We need a standard-size digital hobby servo for a large manufacturer of ready-built model aircraft and cars. It turns a control surface or a steering arm to the angle that the receiver commands, and holds it there. The customer buys on a yearly contract and reopens the price each year, so this is a mid-priced product whose cost must be able to fall without a change in fit or performance.

Models are flown and driven in dust and damp grass, but never under water. Steering gets knocked and surfaces jam: a jam must not burn the servo out, and its end stops must bear full stall torque. Owners should be able to change damaged gears with a small screwdriver.

The servo drops into existing airframes and takes existing horns and receivers. Our shop moulds plastics, turns, mills, cuts gears and assembles electronics. Regular suppliers cover castings, pressings, extrusions, sintered and moulded metal, rubber, heat treatment, plating, motors and bearings.

| Need | Target or limit |
|---|---|
| Volume | 96,000 a year |
| Airframe cut-out | 41 x 20.5 mm |
| Mounting screws | four, 3 mm, on 48 x 10 mm |
| Depth below mounting face | 26 mm at most |
| Height above it | 20 mm at most |
| Output | standard 25-tooth, 5.9 mm horn spline; M3 screw |
| Lead | 300 mm, three-pole 2.54 mm receiver plug |
| Stall torque, 7.4 V, 20 °C | 13 kgf cm (1.27 N m), on a 20 mm horn |
| Stall power, same conditions | 24 W |
| Speed, unloaded, 7.4 V | 60° in 0.11 s (545°/s) |
| Intermittent work | 2.2 kg on a 20 mm horn |
| Travel | ±45° for 1000 to 2000 µs |
| Free play at horn | 1° at most |
| Air temperature | -10 to 50 °C |
| Mass | 60 g at most |

---

**What the horn asks for**

Stall torque on a 20 mm horn is a side load of 1.27 / 0.02 = 64 N, well above the mounting face. The intermittent load, 2.2 kg on the same horn, is 0.43 N m, so I rate the servo at 0.45 N m. Sixty degrees in 0.11 s is 545°/s, or 91 rpm.

The cut-out fixes the body at 40 x 20 mm, which leaves 1 mm and 0.5 mm of play. Width is the scarce dimension. A 17 mm motor in a 17.05 mm bore leaves 1.48 mm of wall each side, 1.23 mm under the grooves; an 18 mm motor would leave under 1 mm.

I choose a coreless motor, 17 mm across and 17 mm long, giving 10 mN m at stall and 18,500 rpm. An iron-cored motor is cheaper, but a three-slot rotor has about six detents a turn, and through 180:1 each is a 0.3° step at the horn. A brushless motor needs three half-bridges and rotor sensing, on a board with little room for either.

**A hundred and eighty to one in a 20 mm width**

Four spur meshes, 11:49, 12:48, 10:35 and 11:32, give 181.4:1. The output then runs at 18,500 / 181.4 = 102 rpm, or 612°/s, which leaves 11% for friction. A first mesh of 10:50 would give 203.6:1 and just 545°/s, with nothing left. The motor's torque becomes 1.81 N m before losses, so train, bridge and lead must together keep 70% of it to deliver 1.27 N m. With 10:50 they would have to keep only 62%, but with 12:48 as much as 78%.

Set out in a line, the four centre distances (9, 9, 9 and 10.75 mm) add up to 37.75 mm before any wheel radius, and the cover is 37.7 mm long inside. I fold the train instead. Gears 1 and 3 share a pin in the middle, and gear 2 turns on a second pin directly over the motor. Its wheel is a hat that covers a fixed hood, and the motor pinion runs inside the hood.

The last pinion has 11 teeth because the third wheel must pass the output shaft's shoulder. It does so by 0.11 mm; with 10 teeth the centres would close by 0.25 mm and the two would collide.

The last mesh carries 1.27 / 0.008 = 159 N on 3.8 mm of module 0.5 teeth. That is 84 MPa before the tooth-form factor and about 250 MPa with a factor of 3. Plastic teeth are out, so pinions 1 to 3 and wheels 2 and 3 are case-hardened 16MnCr5, and the output gear is a similar steel, MIM 8620. Wheel 1 sees only about 6 N at its teeth, so it is 7075 aluminium and light where the train is fast. The motor pinion is brass.

Each compound gear is a hobbed pinion whose teeth are turned down at one end and pressed into a broached wheel. The teeth carry the torque, so the press is only 0.02 mm, which keeps the bore from closing on its 2 mm pin.

The output gear combines teeth, stop lug, spline, bearing recess and a slot for the sensor drive. Machining all that from bar is slow, and the volume pays for a tool, so it is metal injection moulded. Only the thread and the two bearing seats are cut afterwards.

**Holding the horn**

The output runs in two ball bearings 7.05 mm apart. The upper one, 6 x 10 x 2.5 mm, sits in the cover. The lower one, 5 x 11 x 3 mm, is recessed into the underside of the gear and runs on a hollow post of the deck. Placed below the gear, it would add 2.5 mm of height, nearly all that I have spare.

Tooth force is 159 / cos 20° = 169 N. In the worst direction the lower bearing takes 147 N of it plus 49 N from the horn, about 200 N against a static rating of 282 N. The upper one takes at most 135 N of 218 N. Three 2.4 mm ribs brace the plastic post; I estimate that it gives 0.06 mm at stall, still to be tested.

A potentiometer under the deck sends its shaft up through the post into an acetal coupler in the gear. A magnetic sensor would not wear, but it needs a magnet and a second small board on this axis. The potentiometer's 220° span covers the stops at ±90°, where the lug meets ribs in the cover. At stall that is about 208 N on 1.85 x 2.3 mm, or 49 MPa. The controller itself never commands more than ±80°.

**Layers, heat and wires**

The body is four layers on four 2 x 28 mm screws: base, centre case, gear deck and cover. Lifting the rated load takes about 1.2 A, or 1.2² x 2.2 = 3.2 W in the winding. Through 1.5 mm of nylon round the motor, that would cost some 20 K. The centre case is therefore aluminium 6063, a slice of extrusion bored for the motor and anodised. Die casting would need a dearer tool and anodises poorly.

The other three layers are PA6-GF30 mouldings. Moulding alone would not hold the gear centres, so deck and cover get 0.1 mm of stock on their gear seats and on the register between them, milled in one holding on each part. Centres in the last three meshes then stay within ±0.04 mm. The tightest mesh is thinned by 0.04 mm and binds only when its centres close by 0.04 / (2 tan 20°) = 0.055 mm, or about 0.07 mm with the play on its pin.

The control board lies flat in the base, with the motor's tags soldered straight into it. A thermistor under the motor guards against slow overheating, but not against a jam: stall puts 22.8 W into about 1 g of winding, and 22.8 x (8.4 / 7.4)² = 29 W when a full battery gives 8.4 V, which warms it by about 75 K a second. The controller therefore also cuts the drive back to a third when the horn stands still at more than that, after one second at full drive and later at less. On a full battery a third is 8.4 / 2.3 / 3 = 1.2 A, which heats the winding no more than lifting the rated load. On 6 V it is still 0.87 A, and holding that load takes 0.83 A; but with the winding at 50 °C it drops to 0.78 A, so the level must be raised on a low battery. Level and time are to be tested, and full stall torque lasts no longer than that second. Three thin sensor wires have a loop long enough to be soldered with the board outside the case. The lead leaves through a rubber strain relief in the end wall. An O-ring seals the output shaft.

**Putting it together, and taking it apart**

Sensor and motor are screwed under the deck, and the deck is lowered onto the case. The wired board goes on from below and is soldered to the motor. Gear 1 is lowered between post and hood with 0.7 mm to spare and slides sideways into mesh. The long pin, gear 2, the output gear and gear 3 follow, all greased. Two tongues on the deck guide the cover before the pins reach their bushes. Base and screws close the stack.

For service, the four screws release the cover and all gears but the motor pinion lift out, because the inner bearing rings slide on their seats. The screws form their own threads in the cover, so they can be refitted only a limited number of times.

**Against the brief**

- Volume: to be tested; the processes suit it, but the output of moulds and gear machines is not yet proven.
- Cut-out: met, 40 x 20 mm in 41 x 20.5 mm. The strain relief stands out 2.2 mm near the bottom, so the servo is rocked in, lead end first.
- Mounting: met. Holes of 4.4 mm on 48.5 x 9.7 mm take 3 mm screws on 48 x 10 mm.
- Depth and height: met, 23.5 mm of 26 and 17.3 mm of 20.
- Spline, horn screw, lead and plug: met, with 25 teeth at 5.9 mm, M3, 300 mm and three poles at 2.54 mm.
- Stall torque: 1.27 N m calculated at 70% efficiency and 181.4:1; to be tested.
- Stall power: 7.4² / 2.3 = 23.8 W at 20 °C, with 2.2 ohm in the winding and an estimated 0.1 ohm in bridge and lead; to be tested. A winding at -10 °C has about 12% less resistance and draws some 27 W until it warms.
- Speed: 60 / 612 = 0.098 s calculated at steady speed, so friction may take 11% before 545°/s is missed; to be tested. Starting adds about 10 ms by my estimate (1 g of winding at 7.15 mm radius, run up to 18,500 rpm by 10 mN m). A sweep timed from rest then has only 2 ms in hand for friction, and may miss. If the buyer times it so, the motor must be faster.
- Intermittent work: torque met, rated 0.45 N m for 0.43 N m, with 1.27 N m calculated at stall; heating to be tested.
- Travel: met, ±45° on command.
- Free play: the teeth give 0.47°, and with the pins I estimate 0.9°. A last mesh with its centres 0.04 mm too far apart adds 0.04 x 2 tan 20° / 8 mm, or 0.21°, and would miss, so the seats' zones or the third gear's play on its pin must be tightened; to be tested.
- Temperature and jam protection: the thermistor alone would miss jams. With the timed cut-back, a jam on a full battery warms the winding by about 75 K before the drive falls to a third, to 125 °C if it starts at 50 °C, and higher after hard work. The second must be shortened if the winding's limit, to be asked of its maker, is lower; to be tested, and the servo must not be released without it. Running at -10 and 50 °C is to be tested too.
- Stops at stall: 49 MPa calculated; to be tested.
- Gear change: met with one screwdriver for the three compound gears, and for the output gear if its spare comes with lower bearing and coupler pressed in; missed for the motor pinion, which is pressed onto its shaft. The motor is soldered to the board, so I see no cheap cure: will the buyer accept this one gear as a workshop repair?
- Mass: 54 g calculated, without the lead's 4 g of wire and the board's components, which have 2 g left; to be tested.
- Cost: not costed, nor is it shown where it can fall each year; both must be worked out before a contract.

Three weak spots stay open. There is no clutch, so a full-speed run into a stop would mark the cover's ribs, and knocks on a steering arm go straight into the teeth: both loads must be worked out, and ribs or teeth strengthened if too weak. The seams between layers have lips but no gaskets, so how well they keep out dust and damp is to be tested; if they leak, gaskets must be added. The potentiometer's track will wear, and its maker must say how soon.

design.py (build123d, millimetres) builds the pieces and their assembly, and ends with product, the parts list, where each made piece names the folder of its shop programs. Its other words: bodies: what moves as one, the first standing still; joins: how the copies of a body hold; joints: a tree, each at 0 in the pose drawn; stops: copies that meet at the end of a range; couples: gears, screws, belts and cables; cables: drawn only; order: each copy with the way it comes from, and how far; show: about six seconds of the product at work; yearly: how many are made in a year; spec: the ratings, loads, sizes and flows of such a product; drives: what moves each axis; tools: tool points with their payload; tolerances: datums, sizes and fits that matter, by piece. Part 1 of 2:

FILE: design.py
"""Digital coreless servo, standard size, 13 kgf cm at 7.4 V: base, aluminium case, gear deck and cover on four long screws."""

import math
from collections import namedtuple

from build123d import *


# The stack
LENGTH, WIDTH, CORNER = 40, 20, 1.5
BASE_H, CASE_H, DECK_H = 4.7, 14.7, 3.8
Z_CASE = BASE_H
Z_DECK = Z_CASE + CASE_H
Z_COVER = Z_DECK + DECK_H
DRAFT, FINE_DRAFT, SHUT_DRAFT = 1, 0.6, 3
EDGE_R, SEAM_BEVEL = 0.5, 0.15
ROOM_R, FLOOR_R = 1, 0.4  # inside the mouldings
SCREW_X, SCREW_Y = 35, 15  # case screw pattern
SCREW_L, SCREW_CLEAR, SCREW_PILOT, PILOT_DEEP, PILOT_LEAD = 28, 2.2, 1.7, 6.4, 0.6  # M2, formed in the cover
LIP_T, LIP_H, SEAM_PLAY = 0.8, 0.7, 0.1  # lips that set one layer on the next
SIDE_LIP, END_LIP, LIP_LEAD = (-13.5, 6.2), 10, 0.2
# Deck and cover are moulded with stock on their gear seats and on the register between them, and these are milled in one holding.
SEAT_STOCK, REGISTER_H, REGISTER_DEEP, REGISTER_R, REGISTER_PLAY = 0.1, 1, 1.2, 1.5, 0.02

# Gear train, 20 degree involute, 181.4 to 1
Teeth = namedtuple("Teeth", "module count shift backlash")  # backlash: what comes off each tooth, mostly the wheels'
PRESSURE_ANGLE, ROOT_ROUND = 20, 0.2  # degrees; height of the round root in modules
MOTOR_TEETH, WHEEL_1 = Teeth(0.3, 11, 0.4, 0.01), Teeth(0.3, 49, -0.4, 0.06)
PINION_1, WHEEL_2 = Teeth(0.3, 12, 0.4, 0.01), Teeth(0.3, 48, -0.4, 0.06)
PINION_2, WHEEL_3 = Teeth(0.4, 10, 0.4, 0.01), Teeth(0.4, 35, -0.4, 0.03)
PINION_3, OUT_TEETH = Teeth(0.5, 11, 0.4, 0.01), Teeth(0.5, 32, -0.4, 0.03)
X_OUT = -10.1
X_MID = X_OUT + OUT_TEETH.module * (OUT_TEETH.count + PINION_3.count) / 2
X_MOTOR = X_MID + WHEEL_1.module * (WHEEL_1.count + MOTOR_TEETH.count) / 2
Z_MOTOR_PINION, MOTOR_PINION_L = 21.4, 1.9
Z_GEAR_1, WHEEL_1_T = 21.95, 1
Z_WHEEL_2, WHEEL_2_T, DRUM_D, DRUM_CHAMFER, WHEEL_2_H, HAT_D, HAT_DEEP = 23.4, 1.3, 8.8, 0.8, 5.4, 7, 3.4
Z_WHEEL_3, WHEEL_3_T, DISH_D, DISH_DEEP = 29.45, 2.2, 11, 0.4
Z_PINION_2, Z_PINION_3 = 26.45, 25.15
# A pinion's teeth are turned down to a stub at one end, and the stub is pressed into the wheel's broached hole.
# One of each pair is left soft there. The teeth carry the torque; the fit on their tips is light, so that the bore keeps its play on the pin.
Pinion = namedtuple("Pinion", "teeth length stub_d stub_from stub_to pilot bore")
GEAR_1 = Pinion(PINION_1, 3.15, 3.7, 0, WHEEL_1_T, 3.2, 2.03)
GEAR_2 = Pinion(PINION_2, 5.3, 4.2, 0, Z_WHEEL_2 + WHEEL_2_H - Z_PINION_2, 3.5, 2.03)
GEAR_3 = Pinion(PINION_3, 6.6, 5.7, Z_WHEEL_3 - Z_PINION_3, 6.6, 4.8, 2.02)  # the slowest runs closest on its pin, since its play shows at the horn
STUB_TIGHT, LEAD_IN, BORE_LEAD, SEAT_LEAD = 0.02, 0.15, 0.2, 0.3
PIN_D, LONG_PIN_L, SHORT_PIN_L = 2, 13.8, 9.8
BUSH_D, BUSH_BORE, BUSH_L, BUSH_SEAT = 3.5, 2.01, 1.5, 3.47

# Output gear; heights from its underside
Z_OUT, OUT_T = 25.2, 3.8
Bearing = namedtuple("Bearing", "bore outside width")
UPPER, LOWER = Bearing(6, 10, 2.5), Bearing(5, 11, 3)  # MR106 and 685, static ratings 218 and 282 N
# Each outer ring is pressed against a shoulder; each inner ring slides, so that no fit is made or parted through the balls.
UPPER_SEAT_D, LOWER_SEAT_D = UPPER.outside - 0.03, LOWER.outside - 0.005  # in the cover, and ground in the gear
SHAFT_SEAT_D, POST_SEAT_D = UPPER.bore - 0.005, LOWER.bore - 0.01  # ground on the shaft, and on the deck
SHOULDER_D, SHOULDER_TOP, END_PLAY, SEAT_TOP = 6.8, 6.65, 0.15, 10.7
SPLINE_TEETH, SPLINE_D, SPLINE_ROOT, SPLINE_LAND = 25, 5.9, 5.25, 0.12  # the standard 25T horn spline
SPLINE_FROM, OUT_H, SPLINE_CHAMFER = 11.3, 15.6, 0.45
HORN_THREAD, HORN_DEEP, HORN_DRILL, HORN_DRILL_DEEP, HORN_SINK = 3, 5, 2.5, 6.5, 3.6  # M3 horn screw
RECESS_DEEP, RECESS_RELIEF_D, RECESS_RELIEF = 2.5, 9.7, 0.2
Z_LOWER = Z_OUT + RECESS_DEEP - LOWER.width
COUPLER_L, COUPLER_W, COUPLER_H, COUPLER_TIGHT = 4.6, 2.8, 2.2, 0.09
BLADE_PLAY, CRUSH, CRUSH_R, CRUSH_PITCH = 0.16, 0.04, 0.25, 1.2
SLOT_TOP = RECESS_DEEP + RECESS_RELIEF + COUPLER_H
LUG_R, LUG_W, LUG_TOP, TRAVEL = 7.1, 2.4, 6.45, 90  # the stop lug

# Cover; heights from its rim
COVER_WALL, COVER_CHAMFER = 1.15, 5.25
RIDGE_X, RIDGE_H, ROOF_BACK_H, ROOF_FRONT_H, RIDGE_R = -6, 10.7, 8.5, 7.3, 15
PAD_H, PAD_W, PAD_FROM, PAD_TO, PAD_LEAN, PAD_R, PAD_BACK_R = 12.2, 13.8, -8.6, 15.7, 22, 1.5, 5
BOSS_H, BOSS_D, BOSS_LEAN, CROWN_H, CROWN_D = 13, 14.4, 17, 13.3, 10.6
WAIST_R, FOOT_R, SPLINE_HOLE = 0.8, 0.3, 6.3
RING_CORD, RING_BORE, RING_GLAND, RING_LEAD = 1, 7.7, 1.3, 0.25  # the O-ring is squeezed 15 per cent on the shaft
TAB_SPAN, TAB_W, TAB_UNDER, TAB_T, TAB_R = 54.2, 19, 0.3, 2.4, 1.5
MOUNT_X, MOUNT_Y, MOUNT_D, THROAT, THROAT_R = 48.5, 9.7, 4.4, 2.7, 0.4  # takes the 48 x 10 pattern of standard servos
RIB_T, RIB_H, RIB_FLAT, RIB_END = 1.1, 2.3, 22.1, 26.9
COLLAR_FROM, COLLAR_PROUD = 18.3, 0.05
CEILING, SLEEVE_D = Z_OUT + SHOULDER_TOP + END_PLAY - Z_COVER, 12.6
RING_ROOF = CEILING + UPPER.width + RING_GLAND
BUSH_BOSS_D, BUSH_PROUD, PIN_ROOM_D, PIN_ROOM_TOP = 5.6, 0.1, 2.2, 11.2
STOP_RIB_T, STOP_RIB_FROM, STOP_RIB_UNDER = 3.6, 5.15, 6.15
WHEEL_ROOM, STOP_ROOM, STOP_CORE_W, STOP_CORE_FROM = 0.35, 0.3, 1.6, 7.3
LABEL_L, LABEL_W, LABEL_R, LABEL_T, LABEL_X, LABEL_SUNK, LABEL_PLAY = 16.6, 12.4, 1.5, 0.5, 6.6, 0.2, 0.1

# Deck; heights from its lower seam
PLATE_UNDER, PLATE_TOP = 1, 2.2
TONGUE_X, TONGUE_L, TONGUE_T, TONGUE_H, TONGUE_PLAY, TONGUE_LEAD = 11.5, 3, 0.95, 3.5, 0.1, 0.4
POST_D, POST_FLAT, POST_BORE, POST_RIB_T, POST_TOP = 6.4, 2.1, 2.4, 2.4, 8.1
HOOD_D, HOOD_BORE, HOOD_OPEN, HOOD_UNDER, HOOD_ROOF, HOOD_BOSS_D, HOOD_TOP, HOOD_PIN = 6.5, 4.55, 1.1, 4.2, 5, 3.6, 7, 1.98
THRUST_D, THRUST_H, WEB_X, MOTOR_ROOM_D = 6, 0.15, -2, 17.2
POT_BOSS_W, POT_SCREW_Y, POT_PILOT, POT_PILOT_DEEP, POT_SCREW_L, POT_NIP, POT_PLAY = 3.8, 6.4, 1.45, 4.55, 4, 0.15, 0.05
LEG_X, LEG_Y, LEG_D, LEG_DRAFT, PEG_D, PEG_L = -13.8, 5.8, 2.3, 0.5, 1.2, 1.3

# Centre case
CASE_WALL, REBATE_RIM, REBATE_DEEP = 1.3, 0.8, 0.8
GROOVES, GROOVE_PITCH, GROOVE_W, GROOVE_DEEP, GROOVE_FIRST = 6, 2.2, 1, 0.25, 1.95
CRADLE_D, CRADLE_RAW, CRADLE_WALL, CRADLE_OPEN, BEAD_R, BEAD_OFF = 17.05, 16.7, 1.3, 14.8, 0.8, 1.9
NOTCH_W, Z_NOTCH = 6, 2.3  # the lead's way out, from the base's wall up to the floor of the rebate
NOTCH_H = Z_CASE + REBATE_DEEP - Z_NOTCH

# Base
STEP, STEP_H, STEP_R = 4.6, 0.9, 1.5
FLOOR, SHELF, SHELF_H, INNER_CHAMFER = 0.9, 5.6, 2, 4.4
INNER_L, INNER_W = LENGTH - 2 * (REBATE_RIM + SEAM_PLAY + LIP_T), WIDTH - 2 * (REBATE_RIM + SEAM_PLAY + LIP_T)

# Motor, sensor, board and lead
MOTOR_D, MOTOR_L, MOTOR_BOSS_D, MOTOR_BOSS_H, MOTOR_SHAFT_D, MOTOR_HOLES, MOTOR_CLEAR, MOTOR_TAGS = 17, 17, 4.5, 0.8, 1.5, 10, 1.8, 11
SHAFT_TIGHT, KNURL_RIDGES, KNURL_H = 0.012, 12, 0.05
Z_PLATE = Z_DECK + PLATE_UNDER
POT_D, POT_FLATS, POT_H, POT_BUSH_D, POT_BUSH_H, POT_SHAFT_D, BLADE_T = 11, 9.4, 4, 3.5, 0.9, 2, 1
POT_TAG_PITCH, POT_TAG_Y, POT_TAG_L = 2.2, 2.8, 1.5
INSULATOR_D, INSULATOR_T, INSULATOR_SLOT = 16.8, 0.25, 3
BOARD_L, BOARD_W, BOARD_T, BOARD_CHAMFER = 33.6, 15.6, 0.8, 3.1
Z_BOARD = Z_PLATE - MOTOR_L - INSULATOR_T - BOARD_T
LEAD_HOLES = [(-13.5, y) for y in (-2.1, 0, 2.1)]  # negative, positive, pulse
SENSOR_HOLES = [(x, 6.2) for x in (-11.3, -9.6, -7.9)]  # negative, wiper, 3.3 V
MOTOR_TAG_HOLES = [(X_MOTOR, side * MOTOR_TAGS / 2) for side in (-1, 1)]
PEG_AT = (LEG_X, -LEG_Y)
LEAD_HOLE, SENSOR_HOLE, MOTOR_TAG_HOLE, PEG_HOLE = 0.9, 0.6, 1.4, 1.4
FOAM_L, FOAM_W, FOAM_R, FOAM_T, FOAM_X = 3, 6, 0.5, 2.2, (-15.7, 15)
WIRE_D, SENSOR_WIRE_D = 1.3, 0.8
LOOP_BEND, LOOP_PITCH, LOOP_X, LOOP_Y, LOOP_Z = 2.7, 0.9, -2, -0.5, 9.7
RELIEF_NECK, RELIEF_FLANGE, RELIEF_LAP, RELIEF_TAIL, RELIEF_SQUEEZE = (LENGTH - INNER_L) / 2, 1, 0.6, 2.2, 0.4
PLUG_L, PLUG_W, PLUG_T, PLUG_PITCH, PLUG_X = 14, 7.9, 2.6, 2.54, -22
CONTACT_L, CONTACT_W, CONTACT_DEEP = 12, 1.6, 1
COIL_R, COIL_Y, COIL_FROM, COIL_TO, COIL_TOP, COIL_TURNS, EXIT_R = 7.5, 21.5, -16.5, -5.5, 8, 4, 5.3

UP = (Align.CENTER, Align.CENTER, Align.MIN)
DOWN = (Align.CENTER, Align.CENTER, Align.MAX)
BEHIND = (Align.MAX, Align.CENTER, Align.CENTER)


def level(z):
    return Plane.XY.offset(z)


def slope(degrees):
    return math.tan(math.radians(degrees))


def tip_d(t):
    return t.module * (t.count + 2 + 2 * t.shift)


def root_d(t):
    return t.module * (t.count - 2.5 + 2 * t.shift)


def half_tooth(t, r):
    """Half the angle that a tooth takes up at radius r, in radians."""
    involute = lambda a: math.tan(a) - a
    pressure, pitch_r = math.radians(PRESSURE_ANGLE), t.module * t.count / 2
    thick = t.module * (math.pi / 2 + 2 * t.shift * math.tan(pressure)) - t.backlash
    return thick / 2 / pitch_r + involute(pressure) - involute(math.acos(min(pitch_r * math.cos(pressure) / r, 1)))


def toothed(t, tip=None, root=None):
    """The outline of an involute gear with one tooth on +X."""
    top, foot = (tip or tip_d(t)) / 2, (root or root_d(t)) / 2
    heel = foot + ROOT_ROUND * t.module
    start = max(heel, t.module * t.count / 2 * math.cos(math.radians(PRESSURE_ANGLE)))
    radii = (start, (start + top) / 2, top)
    at = lambda r, a: Vector(r * math.cos(a), r * math.sin(a))
    pitch, low, edges = 2 * math.pi / t.count, half_tooth(t, start), []
    for a in (k * pitch for k in range(t.count)):
        rising, falling = ([at(r, a + side * half_tooth(t, r)) for r in radii] for side in (-1, 1))
        gap = [at(heel, a + low), at(foot, a + pitch / 2), at(heel, a + pitch - low)]
        edges += [Edge.make_three_point_arc(*arc) for arc in (rising, (rising[-1], at(top, a), falling[-1]), falling[::-1], gap)]
        if start > heel:
            edges += [Edge.make_line(at(heel, a - low), rising[0]), Edge.make_line(falling[0], gap[0])]
    return Face(Wire(edges))


def meshed(turn, teeth, other, toward):
    """How far the other gear is turned to mesh with one that is turned by turn and faces it at the angle toward."""
    return toward + 180 + (180 - (turn - toward) * teeth.count) / other.count


def octagon(length, width, corner, z, radius=ROOM_R):
    """The room between the four screw posts."""
    with BuildSketch(level(z)) as outline:
        Rectangle(length, width)
        chamfer(outline.vertices(), corner)
        if radius:
            fillet(outline.vertices(), radius)
    return outline.sketch


def mouth(grow, z, radius=REGISTER_R):
    """The cover's inside at its rim, grown all round."""
    return octagon(LENGTH + 2 * (grow - COVER_WALL), WIDTH + 2 * (grow - COVER_WALL), COVER_CHAMFER + grow * (2 - math.sqrt(2)), z, radius)


def register_datums(z, grow):
    """A point on the seam between deck and cover, and one each on a side and an end of their register."""
    inset = COVER_WALL - grow
    return [[0, (inset - WIDTH) / 2, z], [0, inset - WIDTH / 2, z + REGISTER_H / 2], [LENGTH / 2 - inset, 0, z + REGISTER_H / 2]]


def seat(across, deep, lead, stock=0):
    """A bore that rises from its mouth at z = 0, with a lead-in, and with stock left on its wall."""
    with BuildPart() as bore:
        Cylinder(across / 2 - stock, deep, align=UP)
        Cone(across / 2 + lead, across / 2 - stock, lead + stock, align=UP)
    return bore.part


def seam_lips(z):
    """Four lips that enter a rebate of the case."""
    with BuildSketch(level(z)) as lips:
        with Locations((sum(SIDE_LIP) / 2, 0)), GridLocations(0, INNER_W + LIP_T, 1, 2):
            Rectangle(SIDE_LIP[1] - SIDE_LIP[0], LIP_T)
        with GridLocations(INNER_L + LIP_T, 0, 2, 1):
            Rectangle(LIP_T, END_LIP)
    return lips.sketch


def roof(drop):
    """The cover's side view: shoulders that fall both ways from a ridge."""
    with BuildSketch(Plane.XZ) as side:
        Polygon((-LENGTH / 2, -1), (LENGTH / 2, -1), (LENGTH / 2, ROOF_FRONT_H - drop), (RIDGE_X, RIDGE_H - drop), (-LENGTH / 2, ROOF_BACK_H - drop), align=None)
        fillet(side.vertices().sort_by(Axis.Y)[-1], RIDGE_R - drop)
    return side.sketch


def pad_outline(z, wall=0):
    grow = (PAD_H - z) * slope(PAD_LEAN) - wall / math.cos(math.radians(PAD_LEAN))
    with BuildSketch(level(z)) as outline:
        with Locations(((PAD_FROM + PAD_TO) / 2, 0)):
            Rectangle(PAD_TO - PAD_FROM + 2 * grow, PAD_W + 2 * grow)
        fillet(outline.vertices().group_by(Axis.X)[-1], PAD_R + grow / 4)
        fillet(outline.vertices().group_by(Axis.X)[0], PAD_BACK_R + grow)
    return outline.sketch


def gear_room():
    # The hollow of the cover
    with BuildPart() as room:
        extrude(roof(COVER_WALL), amount=WIDTH / 2, both=True)
        loft([pad_outline(ROOF_FRONT_H - 2, COVER_WALL), pad_outline(PAD_H - COVER_WALL, COVER_WALL)])
        with Locations((X_MID, 0)):
            Cylinder(tip_d(WHEEL_3) / 2 + WHEEL_ROOM, CEILING, align=UP)
        with Locations((X_OUT, 0)):
            Cylinder(LUG_R + STOP_ROOM, CEILING, align=UP)
        extrude(mouth(0, 0, ROOM_R), amount=PAD_H, taper=FINE_DRAFT, mode=Mode.INTERSECT)
        with BuildSketch(level(CEILING)):  # bearing sleeve, bush bosses and the rib that ties them
            with Locations((X_OUT, 0)):
                Circle(SLEEVE_D / 2)
            with Locations((X_MID, 0), (X_MOTOR, 0)):
                Circle(BUSH_BOSS_D / 2)
            with Locations(((X_OUT + X_MOTOR) / 2, 0)):
                Rectangle(X_MOTOR - X_OUT, RIB_T)
        extrude(amount=PAD_H - CEILING, mode=Mode.SUBTRACT)
        with BuildSketch(level(STOP_RIB_UNDER)):  # the two stops, which the lug meets face to face; cored at the wall
            with Locations((X_OUT + (LUG_W + STOP_RIB_T) / 2, 0)):
                with GridLocations(0, WIDTH / 2 + STOP_RIB_FROM, 1, 2):
                    Rectangle(STOP_RIB_T, WIDTH / 2 - STOP_RIB_FROM)
                with GridLocations(0, WIDTH / 2 + STOP_CORE_FROM, 1, 2):
                    RectangleRounded(STOP_CORE_W, WIDTH / 2 - STOP_CORE_FROM, FLOOR_R, mode=Mode.SUBTRACT)
        extrude(amount=PAD_H - STOP_RIB_UNDER, mode=Mode.SUBTRACT)
    return room.part


def pad_and_boss():
    """The label's pad, blended at its waist into the stepped boss round the output."""
    low = ROOF_FRONT_H - 1
    with BuildPart() as crown:
        loft([pad_outline(low), pad_outline(PAD_H)])
        fillet(crown.edges().group_by(Axis.Z)[-1], EDGE_R)
        with BuildSketch(Plane.XZ) as boss:
            foot = BOSS_D / 2 + (BOSS_H - low) * slope(BOSS_LEAN)
            with Locations((X_OUT, 0)):
                Polygon((0, low), (foot, low), (BOSS_D / 2, BOSS_H), (CROWN_D / 2, BOSS_H), (CROWN_D / 2 - 0.1, CROWN_H), (0, CROWN_H), align=None)
            fillet(boss.vertices().sort_by(Axis.X)[-2], EDGE_R / 2)
        revolve(axis=Axis((X_OUT, 0, 0), (0, 0, 1)))
        fillet([e for e in crown.edges(Select.NEW) if e.center().Z > low + 1], WAIST_R)
    return crown.part


def make_cover(stock=0):
    room, crown = gear_room(), pad_and_boss()
    with BuildPart() as cover:
        with BuildSketch():
            RectangleRounded(LENGTH, WIDTH, CORNER)
        extrude(amount=PAD_H, taper=DRAFT)
        extrude(roof(0), amount=WIDTH, both=True, mode=Mode.INTERSECT)
        fillet([e for e in cover.edges() if e.bounding_box().min.Z > ROOF_FRONT_H - 1 and abs(e.center().Y) + e.center().X ** 2 / LENGTH > WIDTH / 2 - 1], EDGE_R)
        add(crown)
        fillet(cover.edges(Select.NEW), FOOT_R)
        with BuildSketch(level(TAB_UNDER)) as tabs:
            RectangleRounded(TAB_SPAN, TAB_W, TAB_R)
            with GridLocations(MOUNT_X, MOUNT_Y, 2, 2):
                Circle(MOUNT_D / 2, mode=Mode.SUBTRACT)
            with GridLocations(TAB_SPAN, MOUNT_Y, 2, 2):
                Rectangle(TAB_SPAN - MOUNT_X, THROAT, mode=Mode.SUBTRACT)
            fillet([v for v in tabs.vertices() if abs(abs(abs(v.Y) - MOUNT_Y / 2) - THROAT / 2) < 1e-3], THROAT_R)
            with BuildSketch():  # the tab at the label end wraps round the corners as a low collar
                RectangleRounded(LENGTH + 2 * COLLAR_PROUD, WIDTH + 2 * COLLAR_PROUD, CORNER)
                split(bisect_by=Plane.YZ.offset(COLLAR_FROM))
        extrude(amount=TAB_T)
        with BuildSketch(Plane.XZ):  # a rib on each tab
            top = TAB_UNDER + TAB_T
            Polygon((-RIB_END, top), (RIB_END, top), (RIB_FLAT, top + RIB_H), (-RIB_FLAT, top + RIB_H), align=None)
        extrude(amount=RIB_T / 2, both=True)
        add(room, mode=Mode.SUBTRACT)
        with BuildSketch(level(PAD_H)):  # recess for the label
            with Locations((LABEL_X, 0)):
                RectangleRounded(LABEL_L + 2 * LABEL_PLAY, LABEL_W + 2 * LABEL_PLAY, LABEL_R + LABEL_PLAY)
        extrude(amount=-LABEL_SUNK, mode=Mode.SUBTRACT)
        if not stock:  # register for the deck's lip
            extrude(mouth(SEAT_STOCK, 0), amount=REGISTER_DEEP, mode=Mode.SUBTRACT)
        with Locations((X_OUT, 0, CEILING)):  # bearing seat; the bearing shuts the O-ring into its gland
            add(seat(UPPER_SEAT_D, UPPER.width, SEAT_LEAD, stock), mode=Mode.SUBTRACT)
            Cylinder(SPLINE_HOLE / 2, CROWN_H, align=UP, mode=Mode.SUBTRACT)
            with Locations((0, 0, UPPER.width)):
                add(seat(RING_BORE, RING_GLAND, RING_LEAD), mode=Mode.SUBTRACT)
        with Locations((X_MID, 0, CEILING), (X_MOTOR, 0, CEILING)):  # bush seats
            add(seat(BUSH_SEAT, BUSH_L - BUSH_PROUD, BORE_LEAD, stock), mode=Mode.SUBTRACT)
            Cylinder(PIN_ROOM_D / 2, PIN_ROOM_TOP - CEILING, align=UP, mode=Mode.SUBTRACT)
        with GridLocations(SCREW_X, SCREW_Y, 2, 2):
            Cylinder(SCREW_PILOT / 2, PILOT_DEEP, align=UP, mode=Mode.SUBTRACT)
            Cone(SCREW_CLEAR / 2, SCREW_PILOT / 2, PILOT_LEAD, align=UP, mode=Mode.SUBTRACT)
    return cover.part


def make_label():
    with BuildPart() as label:
        with BuildSketch():
            RectangleRounded(LABEL_L, LABEL_W, LABEL_R)
        extrude(amount=LABEL_T)
    return label.part


def hood_core():
    # The room of the motor's boss and pinion
    with BuildPart() as core:
        with Locations((X_MOTOR, 0, 0)):
            Cylinder(HOOD_BORE / 2, PLATE_TOP, align=UP)
        with Locations((X_MOTOR, 0, PLATE_TOP)):
            Cone(HOOD_BORE / 2, HOOD_BORE / 2 - (HOOD_UNDER - PLATE_TOP) * slope(SHUT_DRAFT), HOOD_UNDER - PLATE_TOP, align=UP)
    return core.part


def make_deck(stock=0):
    # Plate, post, hood and legs
    core = hood_core()
    tray_l, tray_w = LENGTH - 2 * (COVER_WALL + LIP_T), WIDTH - 2 * (COVER_WALL + LIP_T)
    post_shoulder, leg_end = Z_LOWER - Z_DECK, Z_BOARD + BOARD_T - Z_DECK
    with BuildPart() as deck:
        with BuildSketch():
            RectangleRounded(LENGTH, WIDTH, CORNER)
        extrude(amount=DECK_H, taper=FINE_DRAFT)
        chamfer(deck.edges().group_by(Axis.Z)[-1], SEAM_BEVEL)
        extrude(mouth(SEAT_STOCK - REGISTER_PLAY + stock, DECK_H, REGISTER_R + stock), amount=REGISTER_H)
        chamfer(deck.edges().group_by(Axis.Z)[-1], LIP_LEAD + stock)
        extrude(mouth(-LIP_T, PLATE_TOP, ROOM_R), amount=DECK_H, taper=-FINE_DRAFT, mode=Mode.SUBTRACT)
        fillet(deck.edges().filter_by_position(Axis.Z, PLATE_TOP - 0.01, PLATE_TOP + 0.01).filter_by(Plane.XY), FLOOR_R)
        extrude(seam_lips(0), amount=-LIP_H)
        chamfer(deck.edges().group_by(Axis.Z)[0], LIP_LEAD)
        with BuildSketch(level(PLATE_TOP)):  # two tongues clock the cover before the pins reach their bushes
            with Locations((TONGUE_X, 0)), GridLocations(0, WIDTH - 2 * (COVER_WALL + TONGUE_PLAY) - TONGUE_T, 1, 2):
                Rectangle(TONGUE_L, TONGUE_T)
        extrude(amount=DECK_H + TONGUE_H - PLATE_TOP, taper=FINE_DRAFT)
        tips = deck.edges().group_by(Axis.Z)[-1].sort_by(Axis.Y)
        chamfer([tips[0], tips[-1]], TONGUE_LEAD)
        with BuildSketch():  # hollows for the sensor and the motor's face
            add(octagon(INNER_L, INNER_W, INNER_CHAMFER, 0))
            with Locations((WEB_X, 0)):
                Rectangle(LENGTH, WIDTH, align=(Align.MAX, Align.CENTER), mode=Mode.INTERSECT)
            with Locations((X_MOTOR, 0)):
                Circle(MOTOR_ROOM_D / 2)
        extrude(amount=PLATE_UNDER, mode=Mode.SUBTRACT)
        with BuildSketch(level(PLATE_UNDER)):  # screw bosses beside the sensor's flats; they end short, so that the heads nip it
            deep = INNER_W / 2 - POT_FLATS / 2
            with Locations((X_OUT, 0)), GridLocations(0, POT_FLATS + deep + 2 * POT_PLAY, 1, 2):
                RectangleRounded(POT_BOSS_W, deep, EDGE_R)
        extrude(amount=POT_NIP - POT_H, taper=FINE_DRAFT)
        with Locations((LEG_X, 0, PLATE_UNDER)), GridLocations(0, 2 * LEG_Y, 1, 2):  # two legs seat the board's far end, and a peg on one clocks it
            Cone(LEG_D / 2 - (PLATE_UNDER - leg_end) * slope(LEG_DRAFT), LEG_D / 2, PLATE_UNDER - leg_end, align=DOWN)
        with Locations((*PEG_AT, leg_end)):
            Cylinder(PEG_D / 2, PEG_L, align=DOWN)
        chamfer(deck.edges().group_by(Axis.Z)[0], SEAT_LEAD)
        with BuildPart() as post:  # bearing post, with a flat that lets gear 1 down past the hood
            with BuildSketch(level(PLATE_TOP)):
                with Locations((X_OUT, 0)):
                    Circle(POST_D / 2)
            extrude(amount=post_shoulder - PLATE_TOP, taper=FINE_DRAFT)
            with Locations((X_OUT, 0, post_shoulder)):
                Cylinder(POST_SEAT_D / 2 + stock, POST_TOP - post_shoulder, align=UP)
            chamfer(post.edges().group_by(Axis.Z)[-1], SEAT_LEAD + stock)
            split(bisect_by=Plane((X_OUT + POST_FLAT, 0, POST_TOP), z_dir=(-1, 0, -slope(FINE_DRAFT))))
        with BuildSketch(level(PLATE_TOP)):  # three ribs brace it against the walls
            with Locations((X_OUT, 0)):
                Rectangle(POST_RIB_T, tray_w + LIP_T / 2)
                Rectangle((tray_l + LIP_T / 2) / 2 + X_OUT, POST_RIB_T, align=(Align.MAX, Align.CENTER))
        extrude(amount=DECK_H + REGISTER_H - PLATE_TOP)
        with BuildPart():  # hood over the motor pinion, open toward gear 1
            with Locations((X_MOTOR, 0, PLATE_TOP)):
                Cone(HOOD_D / 2, HOOD_D / 2 - (HOOD_ROOF - PLATE_TOP) * slope(SHUT_DRAFT), HOOD_ROOF - PLATE_TOP, align=UP)
            split(bisect_by=Plane.YZ.offset(X_MOTOR - HOOD_OPEN))
            with Locations((X_MOTOR, 0, HOOD_UNDER)):
                Cylinder(HOOD_BOSS_D / 2, HOOD_TOP - HOOD_UNDER, align=UP)
        add(core, mode=Mode.SUBTRACT)
        with Locations(Location((X_MOTOR, 0, HOOD_TOP), (180, 0, 0))):
            add(seat(HOOD_PIN, HOOD_TOP - HOOD_ROOF, LEAD_IN, stock), mode=Mode.SUBTRACT)
        with Locations((X_MID, 0, PLATE_TOP)):
            Cylinder(THRUST_D / 2, THRUST_H, align=UP)
        with Locations(Location((X_MID, 0, PLATE_TOP + THRUST_H), (180, 0, 0))):
            add(seat(BUSH_SEAT, PLATE_TOP + THRUST_H - PLATE_UNDER, LEAD_IN, stock), mode=Mode.SUBTRACT)
        with Locations((X_OUT, 0, PLATE_UNDER)):
            Cylinder((POT_BUSH_D + POT_PLAY) / 2, POT_BUSH_H + 0.1, align=UP, mode=Mode.SUBTRACT)
            Cone(POST_BORE / 2 + 0.1, POST_BORE / 2, POST_TOP - PLATE_UNDER, align=UP, mode=Mode.SUBTRACT)
        with Locations((X_OUT, 0, PLATE_UNDER - POT_H)), GridLocations(0, 2 * POT_SCREW_Y, 1, 2):
            Cylinder(POT_PILOT / 2, POT_PILOT_DEEP, align=UP, mode=Mode.SUBTRACT)
        with Locations((X_MOTOR, 0)), GridLocations(0, MOTOR_HOLES, 1, 2):
            Cylinder(MOTOR_CLEAR / 2, PLATE_TOP, align=UP, mode=Mode.SUBTRACT)
        with GridLocations(SCREW_X, SCREW_Y, 2, 2):
            Cylinder(SCREW_CLEAR / 2, DECK_H, align=UP, mode=Mode.SUBTRACT)
    return deck.part


def case_section():
    # The extruded section: motor cradle, room for the electrics and four screw channels
    inner_l, inner_w = LENGTH - 2 * CASE_WALL, WIDTH - 2 * CASE_WALL
    with BuildSketch() as rooms:
        RectangleRounded(inner_l, inner_w, SCREW_CLEAR / 2)
        with Locations((X_MOTOR, 0)):
            Circle(CRADLE_D / 2 + CRADLE_WALL, mode=Mode.SUBTRACT)
            Rectangle(LENGTH, WIDTH, align=(Align.MIN, Align.CENTER), mode=Mode.SUBTRACT)
        with Locations(((CRADLE_OPEN + inner_l / 2) / 2, 0)):
            RectangleRounded(inner_l / 2 - CRADLE_OPEN, inner_w, SCREW_CLEAR / 2)
        with Locations((X_MOTOR, 0)):
            Circle(CRADLE_RAW / 2)
        fillet([v for v in rooms.vertices() if 0 < v.X < X_MOTOR - 2 and abs(abs(v.Y) - inner_w / 2) < 1e-3], 1)
        fillet([v for v in rooms.vertices() if abs(v.X - CRADLE_OPEN) < 1e-3 and abs(math.hypot(v.X - X_MOTOR, v.Y) - CRADLE_RAW / 2) < 1e-3], 0.3)
        with GridLocations(inner_l, SCREW_Y - 2 * BEAD_OFF, 2, 2):
            Circle(BEAD_R, mode=Mode.SUBTRACT)
        with Locations((BEAD_OFF - SCREW_X / 2, 0)), GridLocations(0, inner_w, 1, 2):
            Circle(BEAD_R, mode=Mode.SUBTRACT)
    with BuildSketch() as section:
        RectangleRounded(LENGTH, WIDTH, CORNER)
        add(rooms.sketch, mode=Mode.SUBTRACT)
    return section.sketch


def make_case():
    with BuildPart() as case:
        extrude(case_section(), amount=CASE_H)
        with Locations((X_MOTOR, 0)):  # the cradle is bored to slide on the motor
            Cylinder(CRADLE_D / 2, CASE_H, align=UP, mode=Mode.SUBTRACT)
        with BuildSketch(level(0), level(CASE_H - REBATE_DEEP)):  # a rebate for the lips in each face
            RectangleRounded(LENGTH - 2 * REBATE_RIM, WIDTH - 2 * REBATE_RIM, CORNER)
        extrude(amount=REBATE_DEEP, mode=Mode.SUBTRACT)
        with Locations([(0, side * WIDTH / 2, GROOVE_FIRST + k * GROOVE_PITCH) for side in (-1, 1) for k in range(GROOVES)]):
            Box(LENGTH, 2 * GROOVE_DEEP, GROOVE_W, mode=Mode.SUBTRACT)
        with Locations((-LENGTH / 2, 0, 0)):  # notch for the strain relief
            Box(4 * CASE_WALL, NOTCH_W, REBATE_DEEP, align=UP, mode=Mode.SUBTRACT)
    return case.part


def relief_notch(length):
    # The notch for the strain relief in the base's end wall, with draft; it runs outward from inside the tray
    with BuildPart() as notch:
        with BuildSketch(Plane.YZ.offset(RELIEF_FLANGE - INNER_L / 2)):
            with Locations((0, Z_NOTCH)):
                Trapezoid(NOTCH_W + NOTCH_H * slope(SHUT_DRAFT), NOTCH_H, 90 + SHUT_DRAFT, align=(Align.CENTER, Align.MIN))
        extrude(amount=-length)
    return notch.part


def make_base():
    shrink = 2 * (BASE_H - FLOOR) * slope(DRAFT)
    with BuildPart() as base:
        with BuildSketch(level(BASE_H)):
            RectangleRounded(LENGTH, WIDTH, CORNER)
        extrude(amount=-BASE_H, taper=DRAFT)
        fillet(base.edges().group_by(Axis.Z)[0], EDGE_R)
        with BuildSketch():  # steps for the screw heads
            with GridLocations(LENGTH, WIDTH, 2, 2):
                RectangleRounded(2 * STEP, 2 * STEP, STEP_R)
        extrude(amount=STEP_H, mode=Mode.SUBTRACT)
        with BuildPart(mode=Mode.SUBTRACT) as tray:  # it rises over each step
            extrude(octagon(INNER_L - shrink, INNER_W - shrink, INNER_CHAMFER, FLOOR), amount=BASE_H - FLOOR, taper=-DRAFT)
            fillet(tray.edges().group_by(Axis.Z)[0], FLOOR_R)
            with BuildSketch():
                with GridLocations(LENGTH, WIDTH, 2, 2):
                    RectangleRounded(2 * SHELF, 2 * SHELF, STEP_R + SHELF - STEP)
            extrude(amount=SHELF_H, mode=Mode.SUBTRACT)
            with Locations((X_MOTOR, 0, Z_BOARD + BOARD_T / 2)):
                Cylinder(MOTOR_ROOM_D / 2, BASE_H, align=UP)
        extrude(seam_lips(BASE_H), amount=LIP_H)
        chamfer(base.edges().group_by(Axis.Z)[-1], LIP_LEAD)
        add(relief_notch(2 * RELIEF_NECK), mode=Mode.SUBTRACT)
        with GridLocations(SCREW_X, SCREW_Y, 2, 2):
            Cylinder(SCREW_CLEAR / 2, BASE_H, align=UP, mode=Mode.SUBTRACT)
    return base.part


def spline_corners():
    """The serration of the horn spline, with a land on each tip and root."""
    pitch, corners = 2 * math.pi / SPLINE_TEETH, []
    for k in range(2 * SPLINE_TEETH):
        across = (SPLINE_D, SPLINE_ROOT)[k % 2]
        corners += [(across / 2 * math.cos(a), across / 2 * math.sin(a)) for a in (k * pitch / 2 + side * SPLINE_LAND / across for side in (-1, 1))]
    return corners


def make_output_gear(stock=0):
    shaft = SHAFT_SEAT_D / 2 + stock
    with BuildPart() as gear:
        extrude(toothed(OUT_TEETH), amount=OUT_T)
        with BuildPart():  # shoulder, seat for bearing and O-ring, and a cone that leads both off the spline
            with BuildSketch(Plane.XZ):
                Polygon((0, OUT_T), (SHOULDER_D / 2, OUT_T), (SHOULDER_D / 2, SHOULDER_TOP), (shaft, SHOULDER_TOP), (shaft, SEAT_TOP),
                        (SPLINE_ROOT / 2 - 0.1, SPLINE_FROM), (0, SPLINE_FROM), align=None)
            revolve(axis=Axis.Z)
        with BuildPart():
            with Locations((0, 0, SEAT_TOP)):
                blank = Cylinder(SPLINE_D / 2 + 0.01, OUT_H - SEAT_TOP, align=UP)
            chamfer(blank.edges().group_by(Axis.Z)[-1], SPLINE_CHAMFER)
            with BuildSketch():
                Polygon(*spline_corners(), align=None)
            extrude(amount=OUT_H, mode=Mode.INTERSECT)
        with BuildSketch(level(OUT_T)):  # stop lug
            Rectangle(LUG_R, LUG_W, align=(Align.MAX, Align.CENTER))
            Circle(LUG_R, mode=Mode.INTERSECT)
        extrude(amount=LUG_TOP - OUT_T)
        if not stock:  # the horn screw's hole is drilled and tapped after sintering
            with Locations((0, 0, OUT_H)):
                Cylinder(HORN_THREAD / 2, HORN_DEEP, align=DOWN, mode=Mode.SUBTRACT)
                Cylinder(HORN_DRILL / 2, HORN_DRILL_DEEP, align=DOWN, mode=Mode.SUBTRACT)
                Cone(HORN_THREAD / 2, HORN_SINK / 2, (HORN_SINK - HORN_THREAD) / 2, align=DOWN, mode=Mode.SUBTRACT)
            with Locations((0, 0, OUT_H - HORN_DRILL_DEEP)):
                Cone(0, HORN_DRILL / 2, HORN_DRILL / 2 / slope(59), align=DOWN, mode=Mode.SUBTRACT)
        # Recess for the lower bearing and slot for the coupler
        add(seat(LOWER_SEAT_D, RECESS_DEEP, SEAT_LEAD, stock), mode=Mode.SUBTRACT)
        Cylinder(RECESS_RELIEF_D / 2, RECESS_DEEP + RECESS_RELIEF, align=UP, mode=Mode.SUBTRACT)
        with BuildSketch():
            SlotOverall(COUPLER_L, COUPLER_W)
        extrude(amount=SLOT_TOP, mode=Mode.SUBTRACT)
    return gear.part


def pinion_outline(p):
    """Radius and height along the outside of a pinion's blank, from its lower face to its upper."""
    tip, stub = tip_d(p.teeth) / 2, p.stub_d / 2
    if p.stub_from == 0:
        return [(stub - LEAD_IN, 0), (stub, LEAD_IN), (stub, p.stub_to), (tip, p.stub_to), (tip, p.length - LEAD_IN), (tip - LEAD_IN, p.length)]
    return [(tip - LEAD_IN, 0), (tip, LEAD_IN), (tip, p.stub_from), (stub, p.stub_from), (stub, p.length - LEAD_IN), (stub - LEAD_IN, p.length)]


def pinion(p):
    # A pinion with its stub
    with BuildPart() as gear:
        with BuildSketch(Plane.XZ):
            bore = p.bore / 2
            Polygon((bore, BORE_LEAD), (bore + BORE_LEAD, 0), *pinion_outline(p), (bore + BORE_LEAD, p.length), (bore, p.length - BORE_LEAD), align=None)
        revolve(axis=Axis.Z)
        extrude(toothed(p.teeth, tip=tip_d(p.teeth) + 0.04), amount=p.length, mode=Mode.INTERSECT)
    return gear.part


def stub_hole(p):
    """The broached hole that takes a pinion's stub teeth: tight on their tips."""
    return toothed(p.teeth, tip=p.stub_d - STUB_TIGHT, root=p.pilot)


def make_pinion_1():
    return pinion(GEAR_1)


def make_pinion_2():
    return pinion(GEAR_2)


def make_pinion_3():
    return pinion(GEAR_3)


def make_wheel_1():
    # A plain light-alloy disc
    with BuildPart() as wheel:
        extrude(toothed(WHEEL_1), amount=WHEEL_1_T)
        extrude(stub_hole(GEAR_1), amount=WHEEL_1_T, mode=Mode.SUBTRACT)
    return wheel.part


def make_wheel_2():
    # A hat that covers the hood
    with BuildPart() as wheel:
        extrude(toothed(WHEEL_2), amount=WHEEL_2_T)
        Cylinder(DRUM_D / 2, WHEEL_2_H, align=UP)
        chamfer(wheel.edges().group_by(Axis.Z)[-1], DRUM_CHAMFER)
        Cylinder(HAT_D / 2, HAT_DEEP, align=UP, mode=Mode.SUBTRACT)
        extrude(stub_hole(GEAR_2), amount=WHEEL_2_H, mode=Mode.SUBTRACT)
    return wheel.part


def make_wheel_3():
    # Dished on top
    with BuildPart() as wheel:
        extrude(toothed(WHEEL_3), amount=WHEEL_3_T)
        with Locations((0, 0, WHEEL_3_T)):
            Cylinder(DISH_D / 2, DISH_DEEP, align=DOWN, mode=Mode.SUBTRACT)
        extrude(stub_hole(GEAR_3), amount=WHEEL_3_T, mode=Mode.SUBTRACT)
    return wheel.part


def make_motor_pinion():
    # Brass, pressed on the knurled shaft
    with BuildPart() as gear:
        extrude(toothed(MOTOR_TEETH), amount=MOTOR_PINION_L)
        Cylinder(MOTOR_SHAFT_D / 2, MOTOR_PINION_L, align=UP, mode=Mode.SUBTRACT)
    return gear.part


def make_bush():
    # Knurled outside, and countersunk at both ends to catch the pin
    with BuildPart() as bush:
        Cylinder(BUSH_D / 2, BUSH_L, align=UP)
        chamfer(bush.edges().filter_by(GeomType.CIRCLE), LEAD_IN)
        with Locations(Location(), Location((0, 0, BUSH_L), (180, 0, 0))):
            add(seat(BUSH_BORE, BUSH_L / 2, SEAT_LEAD), mode=Mode.SUBTRACT)
    return bush.part


def make_coupler():
    # Keys the sensor's blade to the output gear; four crush ribs leave it no play
    with BuildPart() as coupler:
        with BuildSketch():
            SlotOverall(COUPLER_L + COUPLER_TIGHT, COUPLER_W + COUPLER_TIGHT)
        extrude(amount=COUPLER_H)
        chamfer(coupler.edges().group_by(Axis.Z)[-1], LEAD_IN)
        Box(POT_SHAFT_D + 0.2, BLADE_T + BLADE_PLAY, COUPLER_H, align=UP, mode=Mode.SUBTRACT)
        with GridLocations(CRUSH_PITCH, BLADE_T + 2 * (CRUSH_R - CRUSH), 2, 2):
            Cone(CRUSH_R / 2, CRUSH_R, 2 * SEAT_LEAD, align=UP)
            with Locations((0, 0, COUPLER_H)):
                Cylinder(CRUSH_R, COUPLER_H - 2 * SEAT_LEAD, align=DOWN)
    return coupler.part


def lead_way(length):
    """The slot for three wires side by side, along X."""
    with BuildPart() as way:
        with BuildSketch(Plane.YZ):
            with Locations((0, NOTCH_H / 2)):
                SlotOverall(3 * WIRE_D, WIRE_D)
        extrude(amount=length, both=True)
    return way.part


def make_strain_relief():
    # Drawn free; its neck, from x = 0 inward, is squeezed onto the lead between case and base
    way = lead_way(2 * RELIEF_TAIL)
    with BuildPart() as relief:
        Box(RELIEF_NECK, NOTCH_W, NOTCH_H + RELIEF_SQUEEZE, align=(Align.MIN, Align.CENTER, Align.MIN))
        with Locations((RELIEF_NECK / 2, 0)), GridLocations(RELIEF_NECK + RELIEF_FLANGE, 0, 2, 1):
            Box(RELIEF_FLANGE, NOTCH_W + 2 * RELIEF_LAP, NOTCH_H, align=UP)
        with BuildSketch():
            Polygon((-RELIEF_FLANGE, -NOTCH_W / 2 - 0.4), (-RELIEF_FLANGE, NOTCH_W / 2 + 0.4), (-RELIEF_TAIL, NOTCH_W / 2), (-RELIEF_TAIL, -NOTCH_W / 2), align=None)
        extrude(amount=NOTCH_H - RELIEF_SQUEEZE / 2)
        fillet(relief.edges().filter_by(Axis.X).group_by(Axis.Y)[0].group_by(Axis.Z)[-1] + relief.edges().filter_by(Axis.X).group_by(Axis.Y)[-1].group_by(Axis.Z)[-1], EDGE_R)
        add(way, mode=Mode.SUBTRACT)
    return relief.part


def make_board():
    # The bare board, with the holes for its wires, the motor's tags and the deck's peg
    with BuildPart() as board:
        extrude(octagon(BOARD_L, BOARD_W, BOARD_CHAMFER, 0, radius=0), amount=BOARD_T)
        for places, d in ((LEAD_HOLES, LEAD_HOLE), (SENSOR_HOLES, SENSOR_HOLE), (MOTOR_TAG_HOLES, MOTOR_TAG_HOLE), ([PEG_AT], PEG_HOLE)):
            with Locations(places):
                Cylinder(d / 2, BOARD_T, align=UP, mode=Mode.SUBTRACT)
    return board.part


def make_insulator():
    # Stuck on the motor's end, it parts the can from the board's copper; two slots clear the tags and their solder
    with BuildPart() as disc:
        with BuildSketch():
            Circle(INSULATOR_D / 2)
            with GridLocations(0, INSULATOR_D, 1, 2):
                SlotCenterToCenter(INSULATOR_D - MOTOR_TAGS, INSULATOR_SLOT, rotation=90, mode=Mode.SUBTRACT)
        extrude(amount=INSULATOR_T)
    return disc.part


def make_board_pad():
    # Drawn free; one at each end is squeezed by a third, and holds the board up to the insulator and the deck's legs
    with BuildPart() as pad:
        with BuildSketch():
            RectangleRounded(FOAM_L, FOAM_W, FOAM_R)
        extrude(amount=FOAM_T)
    return pad.part


# Bought parts
def make_motor_stator():
    """Can, inner magnet and brush cap; the front face lies on z = 0."""
    with BuildPart() as stator:
        Cylinder(MOTOR_D / 2, MOTOR_L, align=DOWN)
        chamfer(stator.edges().filter_by(GeomType.CIRCLE), 0.4)
        Cylinder(MOTOR_BOSS_D / 2, MOTOR_BOSS_H, align=UP)
        with BuildSketch(Plane.XZ):  # air gap and commutator room
            Polygon((0, -15.8), (7.7, -15.8), (7.7, -2.6), (6.6, -2.6), (6.6, -13.2), (MOTOR_SHAFT_D / 2 + 0.02, -13.2), (MOTOR_SHAFT_D / 2 + 0.02, 1), (0, 1), align=None)
        revolve(axis=Axis.Z, mode=Mode.SUBTRACT)
        with GridLocations(0, MOTOR_HOLES, 1, 2):
            Cylinder(0.8, 2.5, align=DOWN, mode=Mode.SUBTRACT)
        with Locations((0, 0, -MOTOR_L)), GridLocations(0, MOTOR_TAGS, 1, 2):
            Box(1, 0.3, INSULATOR_T + BOARD_T + 0.4, align=DOWN)
    return stator.part


def make_motor_rotor():
    """Shaft, commutator and cup winding; a straight knurl on the shaft bites into the pinion."""
    with BuildPart() as rotor:
        with BuildSketch(Plane.XZ):
            tip = Z_MOTOR_PINION + MOTOR_PINION_L - Z_PLATE
            Polygon((0, -15.7), (1.3, -15.7), (1.3, -14.2), (7.45, -14.2), (7.45, -3), (6.85, -3), (6.85, -13.4), (MOTOR_SHAFT_D / 2, -13.4),
                    (MOTOR_SHAFT_D / 2, tip - 0.2), (MOTOR_SHAFT_D / 2 - 0.1, tip), (0, tip), align=None)
        revolve(axis=Axis.Z)
        with BuildSketch(level(Z_MOTOR_PINION - Z_PLATE + 0.1)):
            Circle((MOTOR_SHAFT_D + SHAFT_TIGHT) / 2)
            with PolarLocations(MOTOR_SHAFT_D / 2 + KNURL_H - 0.2, KNURL_RIDGES):
                RegularPolygon(0.2, 3)
        extrude(amount=MOTOR_PINION_L - 0.3)
    return rotor.part


def make_potentiometer():
    with BuildPart() as pot:
        with BuildSketch():
            Circle(POT_D / 2)
            Rectangle(POT_D + 1, POT_FLATS, mode=Mode.INTERSECT)
        extrude(amount=-POT_H)
        Cylinder(POT_BUSH_D / 2, POT_BUSH_H, align=UP)
        with Locations((0, 0, 1 - POT_H)):
            Cylinder(POT_SHAFT_D / 2 + 0.02, 2 * POT_H, align=UP, mode=Mode.SUBTRACT)
        with Locations((0, POT_TAG_Y, -POT_H)), GridLocations(POT_TAG_PITCH, 0, 3, 1):
            Box(0.9, 0.3, POT_TAG_L, align=DOWN)
    return pot.part


def make_potentiometer_shaft():
    blade_to = Z_OUT + SLOT_TOP - 0.3 - Z_PLATE
    with BuildPart() as shaft:
        with Locations((0, 0, 1.05 - POT_H)):
            Cylinder(POT_SHAFT_D / 2, blade_to + POT_H - 1.05, align=UP)
        with Locations((0, 0, blade_to)), GridLocations(0, BLADE_T + POT_SHAFT_D, 1, 2):
            Box(2 * POT_SHAFT_D, POT_SHAFT_D, COUPLER_H, align=DOWN, mode=Mode.SUBTRACT)
    return shaft.part


def inner_ring(b):
    with BuildPart() as ring:
        Cylinder(b.bore / 2 + (b.outside - b.bore) / 8, b.width, align=UP)
        Cylinder(b.bore / 2, b.width, align=UP, mode=Mode.SUBTRACT)
    return ring.part


def outer_ring(b):
    land = (b.outside - b.bore) / 8
    with BuildPart() as ring:
        Cylinder(b.outside / 2, b.width, align=UP)
        chamfer(ring.edges().filter_by(GeomType.CIRCLE), 0.1)
        with Locations((0, 0, 0), (0, 0, b.width)):
            Cylinder(b.outside / 2 - land, 0.5, mode=Mode.SUBTRACT)
        Cylinder(b.bore / 2 + land + 0.05, b.width, align=UP, mode=Mode.SUBTRACT)
    return ring.part


def make_upper_bearing_inner_ring():
    return inner_ring(UPPER)


def make_upper_bearing_outer_ring():
    return outer_ring(UPPER)


def make_lower_bearing_inner_ring():
    return inner_ring(LOWER)


def make_lower_bearing_outer_ring():
    return outer_ring(LOWER)


def gear_pin(length):
    with BuildPart() as pin:
        Cylinder(PIN_D / 2, length, align=UP)
        chamfer(pin.edges().filter_by(GeomType.CIRCLE), LEAD_IN)
    return pin.part


def make_long_pin():
    return gear_pin(LONG_PIN_L)


def make_short_pin():
    return gear_pin(SHORT_PIN_L)


def make_o_ring():
    with BuildPart() as ring:
        Torus((UPPER.bore + RING_CORD) / 2, RING_CORD / 2)
    return ring.part


def pan_screw(d, length, head_d, head_h):
    with BuildPart() as screw:
        Cylinder(head_d / 2, head_h, align=UP)
        fillet(screw.edges().group_by(Axis.Z)[-1], 0.45 * head_h)
        Cylinder(d / 2, length, align=DOWN)
        chamfer(screw.edges().group_by(Axis.Z)[0], 0.12 * d)
        with BuildSketch(level(head_h)):
            Rectangle(d, d / 4)
            Rectangle(d / 4, d)
        extrude(amount=-0.7 * head_h, mode=Mode.SUBTRACT)
    return screw.part


def make_case_screw():
    return pan_screw(2, SCREW_L, 3.5, STEP_H)

def make_motor_screw():
    return pan_screw(1.6, 3, 3.2, 1.3)


def make_sensor_screw():
    return pan_screw(1.7, POT_SCREW_L, 4.2, 1)


def make_plug():
    """Receiver plug, three sockets at 2.54 mm, keyed by two bevels; the wires enter at x = 0."""
    with BuildPart() as plug:
        Box(PLUG_L, PLUG_W, PLUG_T, align=(Align.MAX, Align.CENTER, Align.MIN))
        chamfer(plug.edges().filter_by(Axis.X).group_by(Axis.Z)[-1], 0.7)
        with Locations((0, 0, PLUG_T / 2)), GridLocations(0, PLUG_PITCH, 1, 3):
            Box(2 * PLUG_L, 0.9, 0.9, mode=Mode.SUBTRACT)
            Box(2 * CONTACT_DEEP, WIRE_D + 0.1, WIRE_D + 0.1, mode=Mode.SUBTRACT)
        with Locations((-CONTACT_DEEP, 0, PLUG_T / 2)), GridLocations(0, PLUG_PITCH, 1, 3):
            Box(CONTACT_L, CONTACT_W, CONTACT_W, align=BEHIND, mode=Mode.SUBTRACT)
    return plug.part


def make_plug_contact():
    """Crimp socket for the receiver's 0.64 mm square pin; the wire ends at x = 0."""
    with BuildPart() as contact:
        Box(CONTACT_L, CONTACT_W, CONTACT_W, align=BEHIND)
        with Locations((-CONTACT_L / 3, 0)):
            Box(CONTACT_L, 0.64, 0.64, align=BEHIND, mode=Mode.SUBTRACT)
    return contact.part


def lead_wire(lane):
    # One wire of the 300 mm lead: from the board through the strain relief, round a coil behind the body, to the plug
    off, z = lane * WIRE_D, Z_NOTCH + NOTCH_H / 2
    tail, r = -LENGTH / 2 - RELIEF_TAIL, COIL_R - off
    way = [((*LEAD_HOLES[lane + 1], Z_BOARD + BOARD_T), (-1, 0, 0.4)),
           ((-LENGTH / 2 + RELIEF_NECK + RELIEF_FLANGE, off, z), (-1, 0, 0)),
           ((tail, off, z), (-1, 0, 0)),
           ((tail - EXIT_R + off, EXIT_R, z + 0.8), (0, 1, 0.2))]
    lap = [((COIL_FROM - r, COIL_Y), (0, 1, 0)), ((COIL_FROM, COIL_Y + r), (1, 0, 0)), ((COIL_TO, COIL_Y + r), (1, 0, 0)),
           ((COIL_TO + r, COIL_Y), (0, -1, 0)), ((COIL_TO, COIL_Y - r), (-1, 0, 0)), ((COIL_FROM, COIL_Y - r), (-1, 0, 0))]
    for k, (at, heading) in enumerate((lap * COIL_TURNS)[:-1]):
        way.append(((*at, COIL_TOP - k * (WIRE_D + 0.2) / len(lap)), heading))
    way.append(((PLUG_X - CONTACT_DEEP, COIL_Y - COIL_R + lane * PLUG_PITCH, PLUG_T / 2), (-1, 0, 0)))
    return [["housing", at, heading] for at, heading in way]


def sensor_wire(lane):
    # A loop over the capacitor lets the wire be soldered with the board outside the case
    x, top = X_OUT + lane * POT_TAG_PITCH, Z_PLATE - POT_H - POT_TAG_L
    (hole_x, hole_y), back_x, back_z = SENSOR_HOLES[lane + 1], LOOP_X - lane * LOOP_PITCH, LOOP_Z - lane * LOOP_PITCH
    r, out_z = (back_x - x) / 2, top - LOOP_BEND
    way = [((x, POT_TAG_Y, top), (0, 0, -1)),
           ((x, POT_TAG_Y - LOOP_BEND, out_z), (0, -1, 0)),
           ((x + r, LOOP_Y - r, out_z), (1, 0, 0)),
           ((back_x, LOOP_Y, (out_z + back_z) / 2), (0, 1, -0.3)),
           ((back_x - LOOP_BEND, hole_y, back_z), (-1, 0, 0)),
           ((hole_x, hole_y, Z_BOARD + BOARD_T), (0, 0, -1))]
    return [["housing", at, heading] for at, heading in way]


TURN_3 = meshed(0, OUT_TEETH, PINION_3, 0)
TURN_2 = meshed(TURN_3, WHEEL_3, PINION_2, 0)
TURN_1 = meshed(TURN_2, WHEEL_2, PINION_1, 180)
TURN_MOTOR = meshed(TURN_1, WHEEL_1, MOTOR_TEETH, 0)
Z_TOP_BUSH = Z_COVER + CEILING - BUSH_PROUD
CORNERS = [(sx * SCREW_X / 2, sy * SCREW_Y / 2) for sx in (-1, 1) for sy in (-1, 1)]

if __name__ == "__main__":
    bush, pad, contact = make_bush(), make_board_pad(), make_plug_contact()
    case_screw, motor_screw, sensor_screw = make_case_screw(), make_motor_screw(), make_sensor_screw()
    assembly = Compound(children=[
        Location((0, 0, Z_CASE)) * make_case(),  # Centre case-1
        Location((0, 0, 0)) * make_base(),  # Base-1
        Location((0, 0, Z_DECK)) * make_deck(),  # Gear deck-1
        Location((0, 0, Z_COVER)) * make_cover(),  # Gear cover-1
        Location((LABEL_X, 0, Z_COVER + PAD_H - LABEL_SUNK)) * make_label(),  # Label-1
        *[Location((x, y, STEP_H), (180, 0, 0)) * case_screw for x, y in CORNERS],  # Case screw
        *[Location(at) * bush for at in ((X_MID, 0, Z_PLATE), (X_MID, 0, Z_TOP_BUSH), (X_MOTOR, 0, Z_TOP_BUSH))],  # Pin bush
        Location((X_MID, 0, Z_PLATE)) * make_long_pin(),  # Long gear pin-1
        Location((X_MOTOR, 0, Z_DECK + HOOD_ROOF)) * make_short_pin(),  # Short gear pin-1
        Location((X_MOTOR, 0, Z_PLATE)) * make_motor_stator(),  # Motor stator-1
        Location((X_MOTOR, 0, Z_PLATE)) * make_motor_rotor(),  # Motor rotor-1
        *[Location((X_MOTOR, side * MOTOR_HOLES / 2, Z_DECK + PLATE_TOP)) * motor_screw for side in (-1, 1)],  # Motor screw, thread lock
        Location((X_MOTOR, 0, Z_MOTOR_PINION), TURN_MOTOR) * make_motor_pinion(),  # Motor pinion-1
        Location((X_MID, 0, Z_GEAR_1), TURN_1) * make_wheel_1(),  # First wheel-1
        Location((X_MID, 0, Z_GEAR_1), TURN_1) * make_pinion_1(),  # First pinion-1
        Location((X_MOTOR, 0, Z_WHEEL_2), TURN_2) * make_wheel_2(),  # Second wheel-1
        Location((X_MOTOR, 0, Z_PINION_2), TURN_2) * make_pinion_2(),  # Second pinion-1
        Location((X_MID, 0, Z_WHEEL_3), TURN_3) * make_wheel_3(),  # Third wheel-1
        Location((X_MID, 0, Z_PINION_3), TURN_3) * make_pinion_3(),  # Third pinion-1
        Location((X_OUT, 0, Z_OUT)) * make_output_gear(),  # Output gear-1
        Location((X_OUT, 0, Z_LOWER)) * make_lower_bearing_inner_ring(),  # Lower bearing inner ring-1
        Location((X_OUT, 0, Z_LOWER)) * make_lower_bearing_outer_ring(),  # Lower bearing outer ring-1
        Location((X_OUT, 0, Z_COVER + CEILING)) * make_upper_bearing_inner_ring(),  # Upper bearing inner ring-1
        Location((X_OUT, 0, Z_COVER + CEILING)) * make_upper_bearing_outer_ring(),  # Upper bearing outer ring-1
        Location((X_OUT, 0, Z_COVER + RING_ROOF - RING_GLAND / 2)) * make_o_ring(),  # Shaft O-ring-1
        Location((X_OUT, 0, Z_OUT + SLOT_TOP - COUPLER_H)) * make_coupler(),  # Sensor coupler-1
        Location((X_OUT, 0, Z_PLATE)) * make_potentiometer(),  # Potentiometer-1
        Location((X_OUT, 0, Z_PLATE)) * make_potentiometer_shaft(),  # Potentiometer shaft-1
        *[Location((X_OUT, side * POT_SCREW_Y, Z_PLATE - POT_H), (180, 0, 0)) * sensor_screw for side in (-1, 1)],  # Sensor screw
        Location((0, 0, Z_BOARD)) * make_board(),  # Control board-1
        Location((X_MOTOR, 0, Z_BOARD + BOARD_T)) * make_insulator(),  # Motor insulator-1
        *[Location((x, 0, FLOOR)) * pad for x in FOAM_X],  # Board pad
        Location((-LENGTH / 2, 0, Z_NOTCH)) * make_strain_relief(),  # Strain relief-1
        Location((PLUG_X, COIL_Y - COIL_R, 0)) * make_plug(),  # Receiver plug-1
        *[Location((PLUG_X - CONTACT_DEEP, COIL_Y - COIL_R + lane * PLUG_PITCH, PLUG_T / 2)) * contact for lane in (-1, 0, 1)],  # Plug contact
    ])

NYLON = {"material": "PA6-GF30", "finish": "#1c1c1e plastic"}
GEAR_STEEL = {"material": "case-hardening steel 16MnCr5", "finish": "steel"}
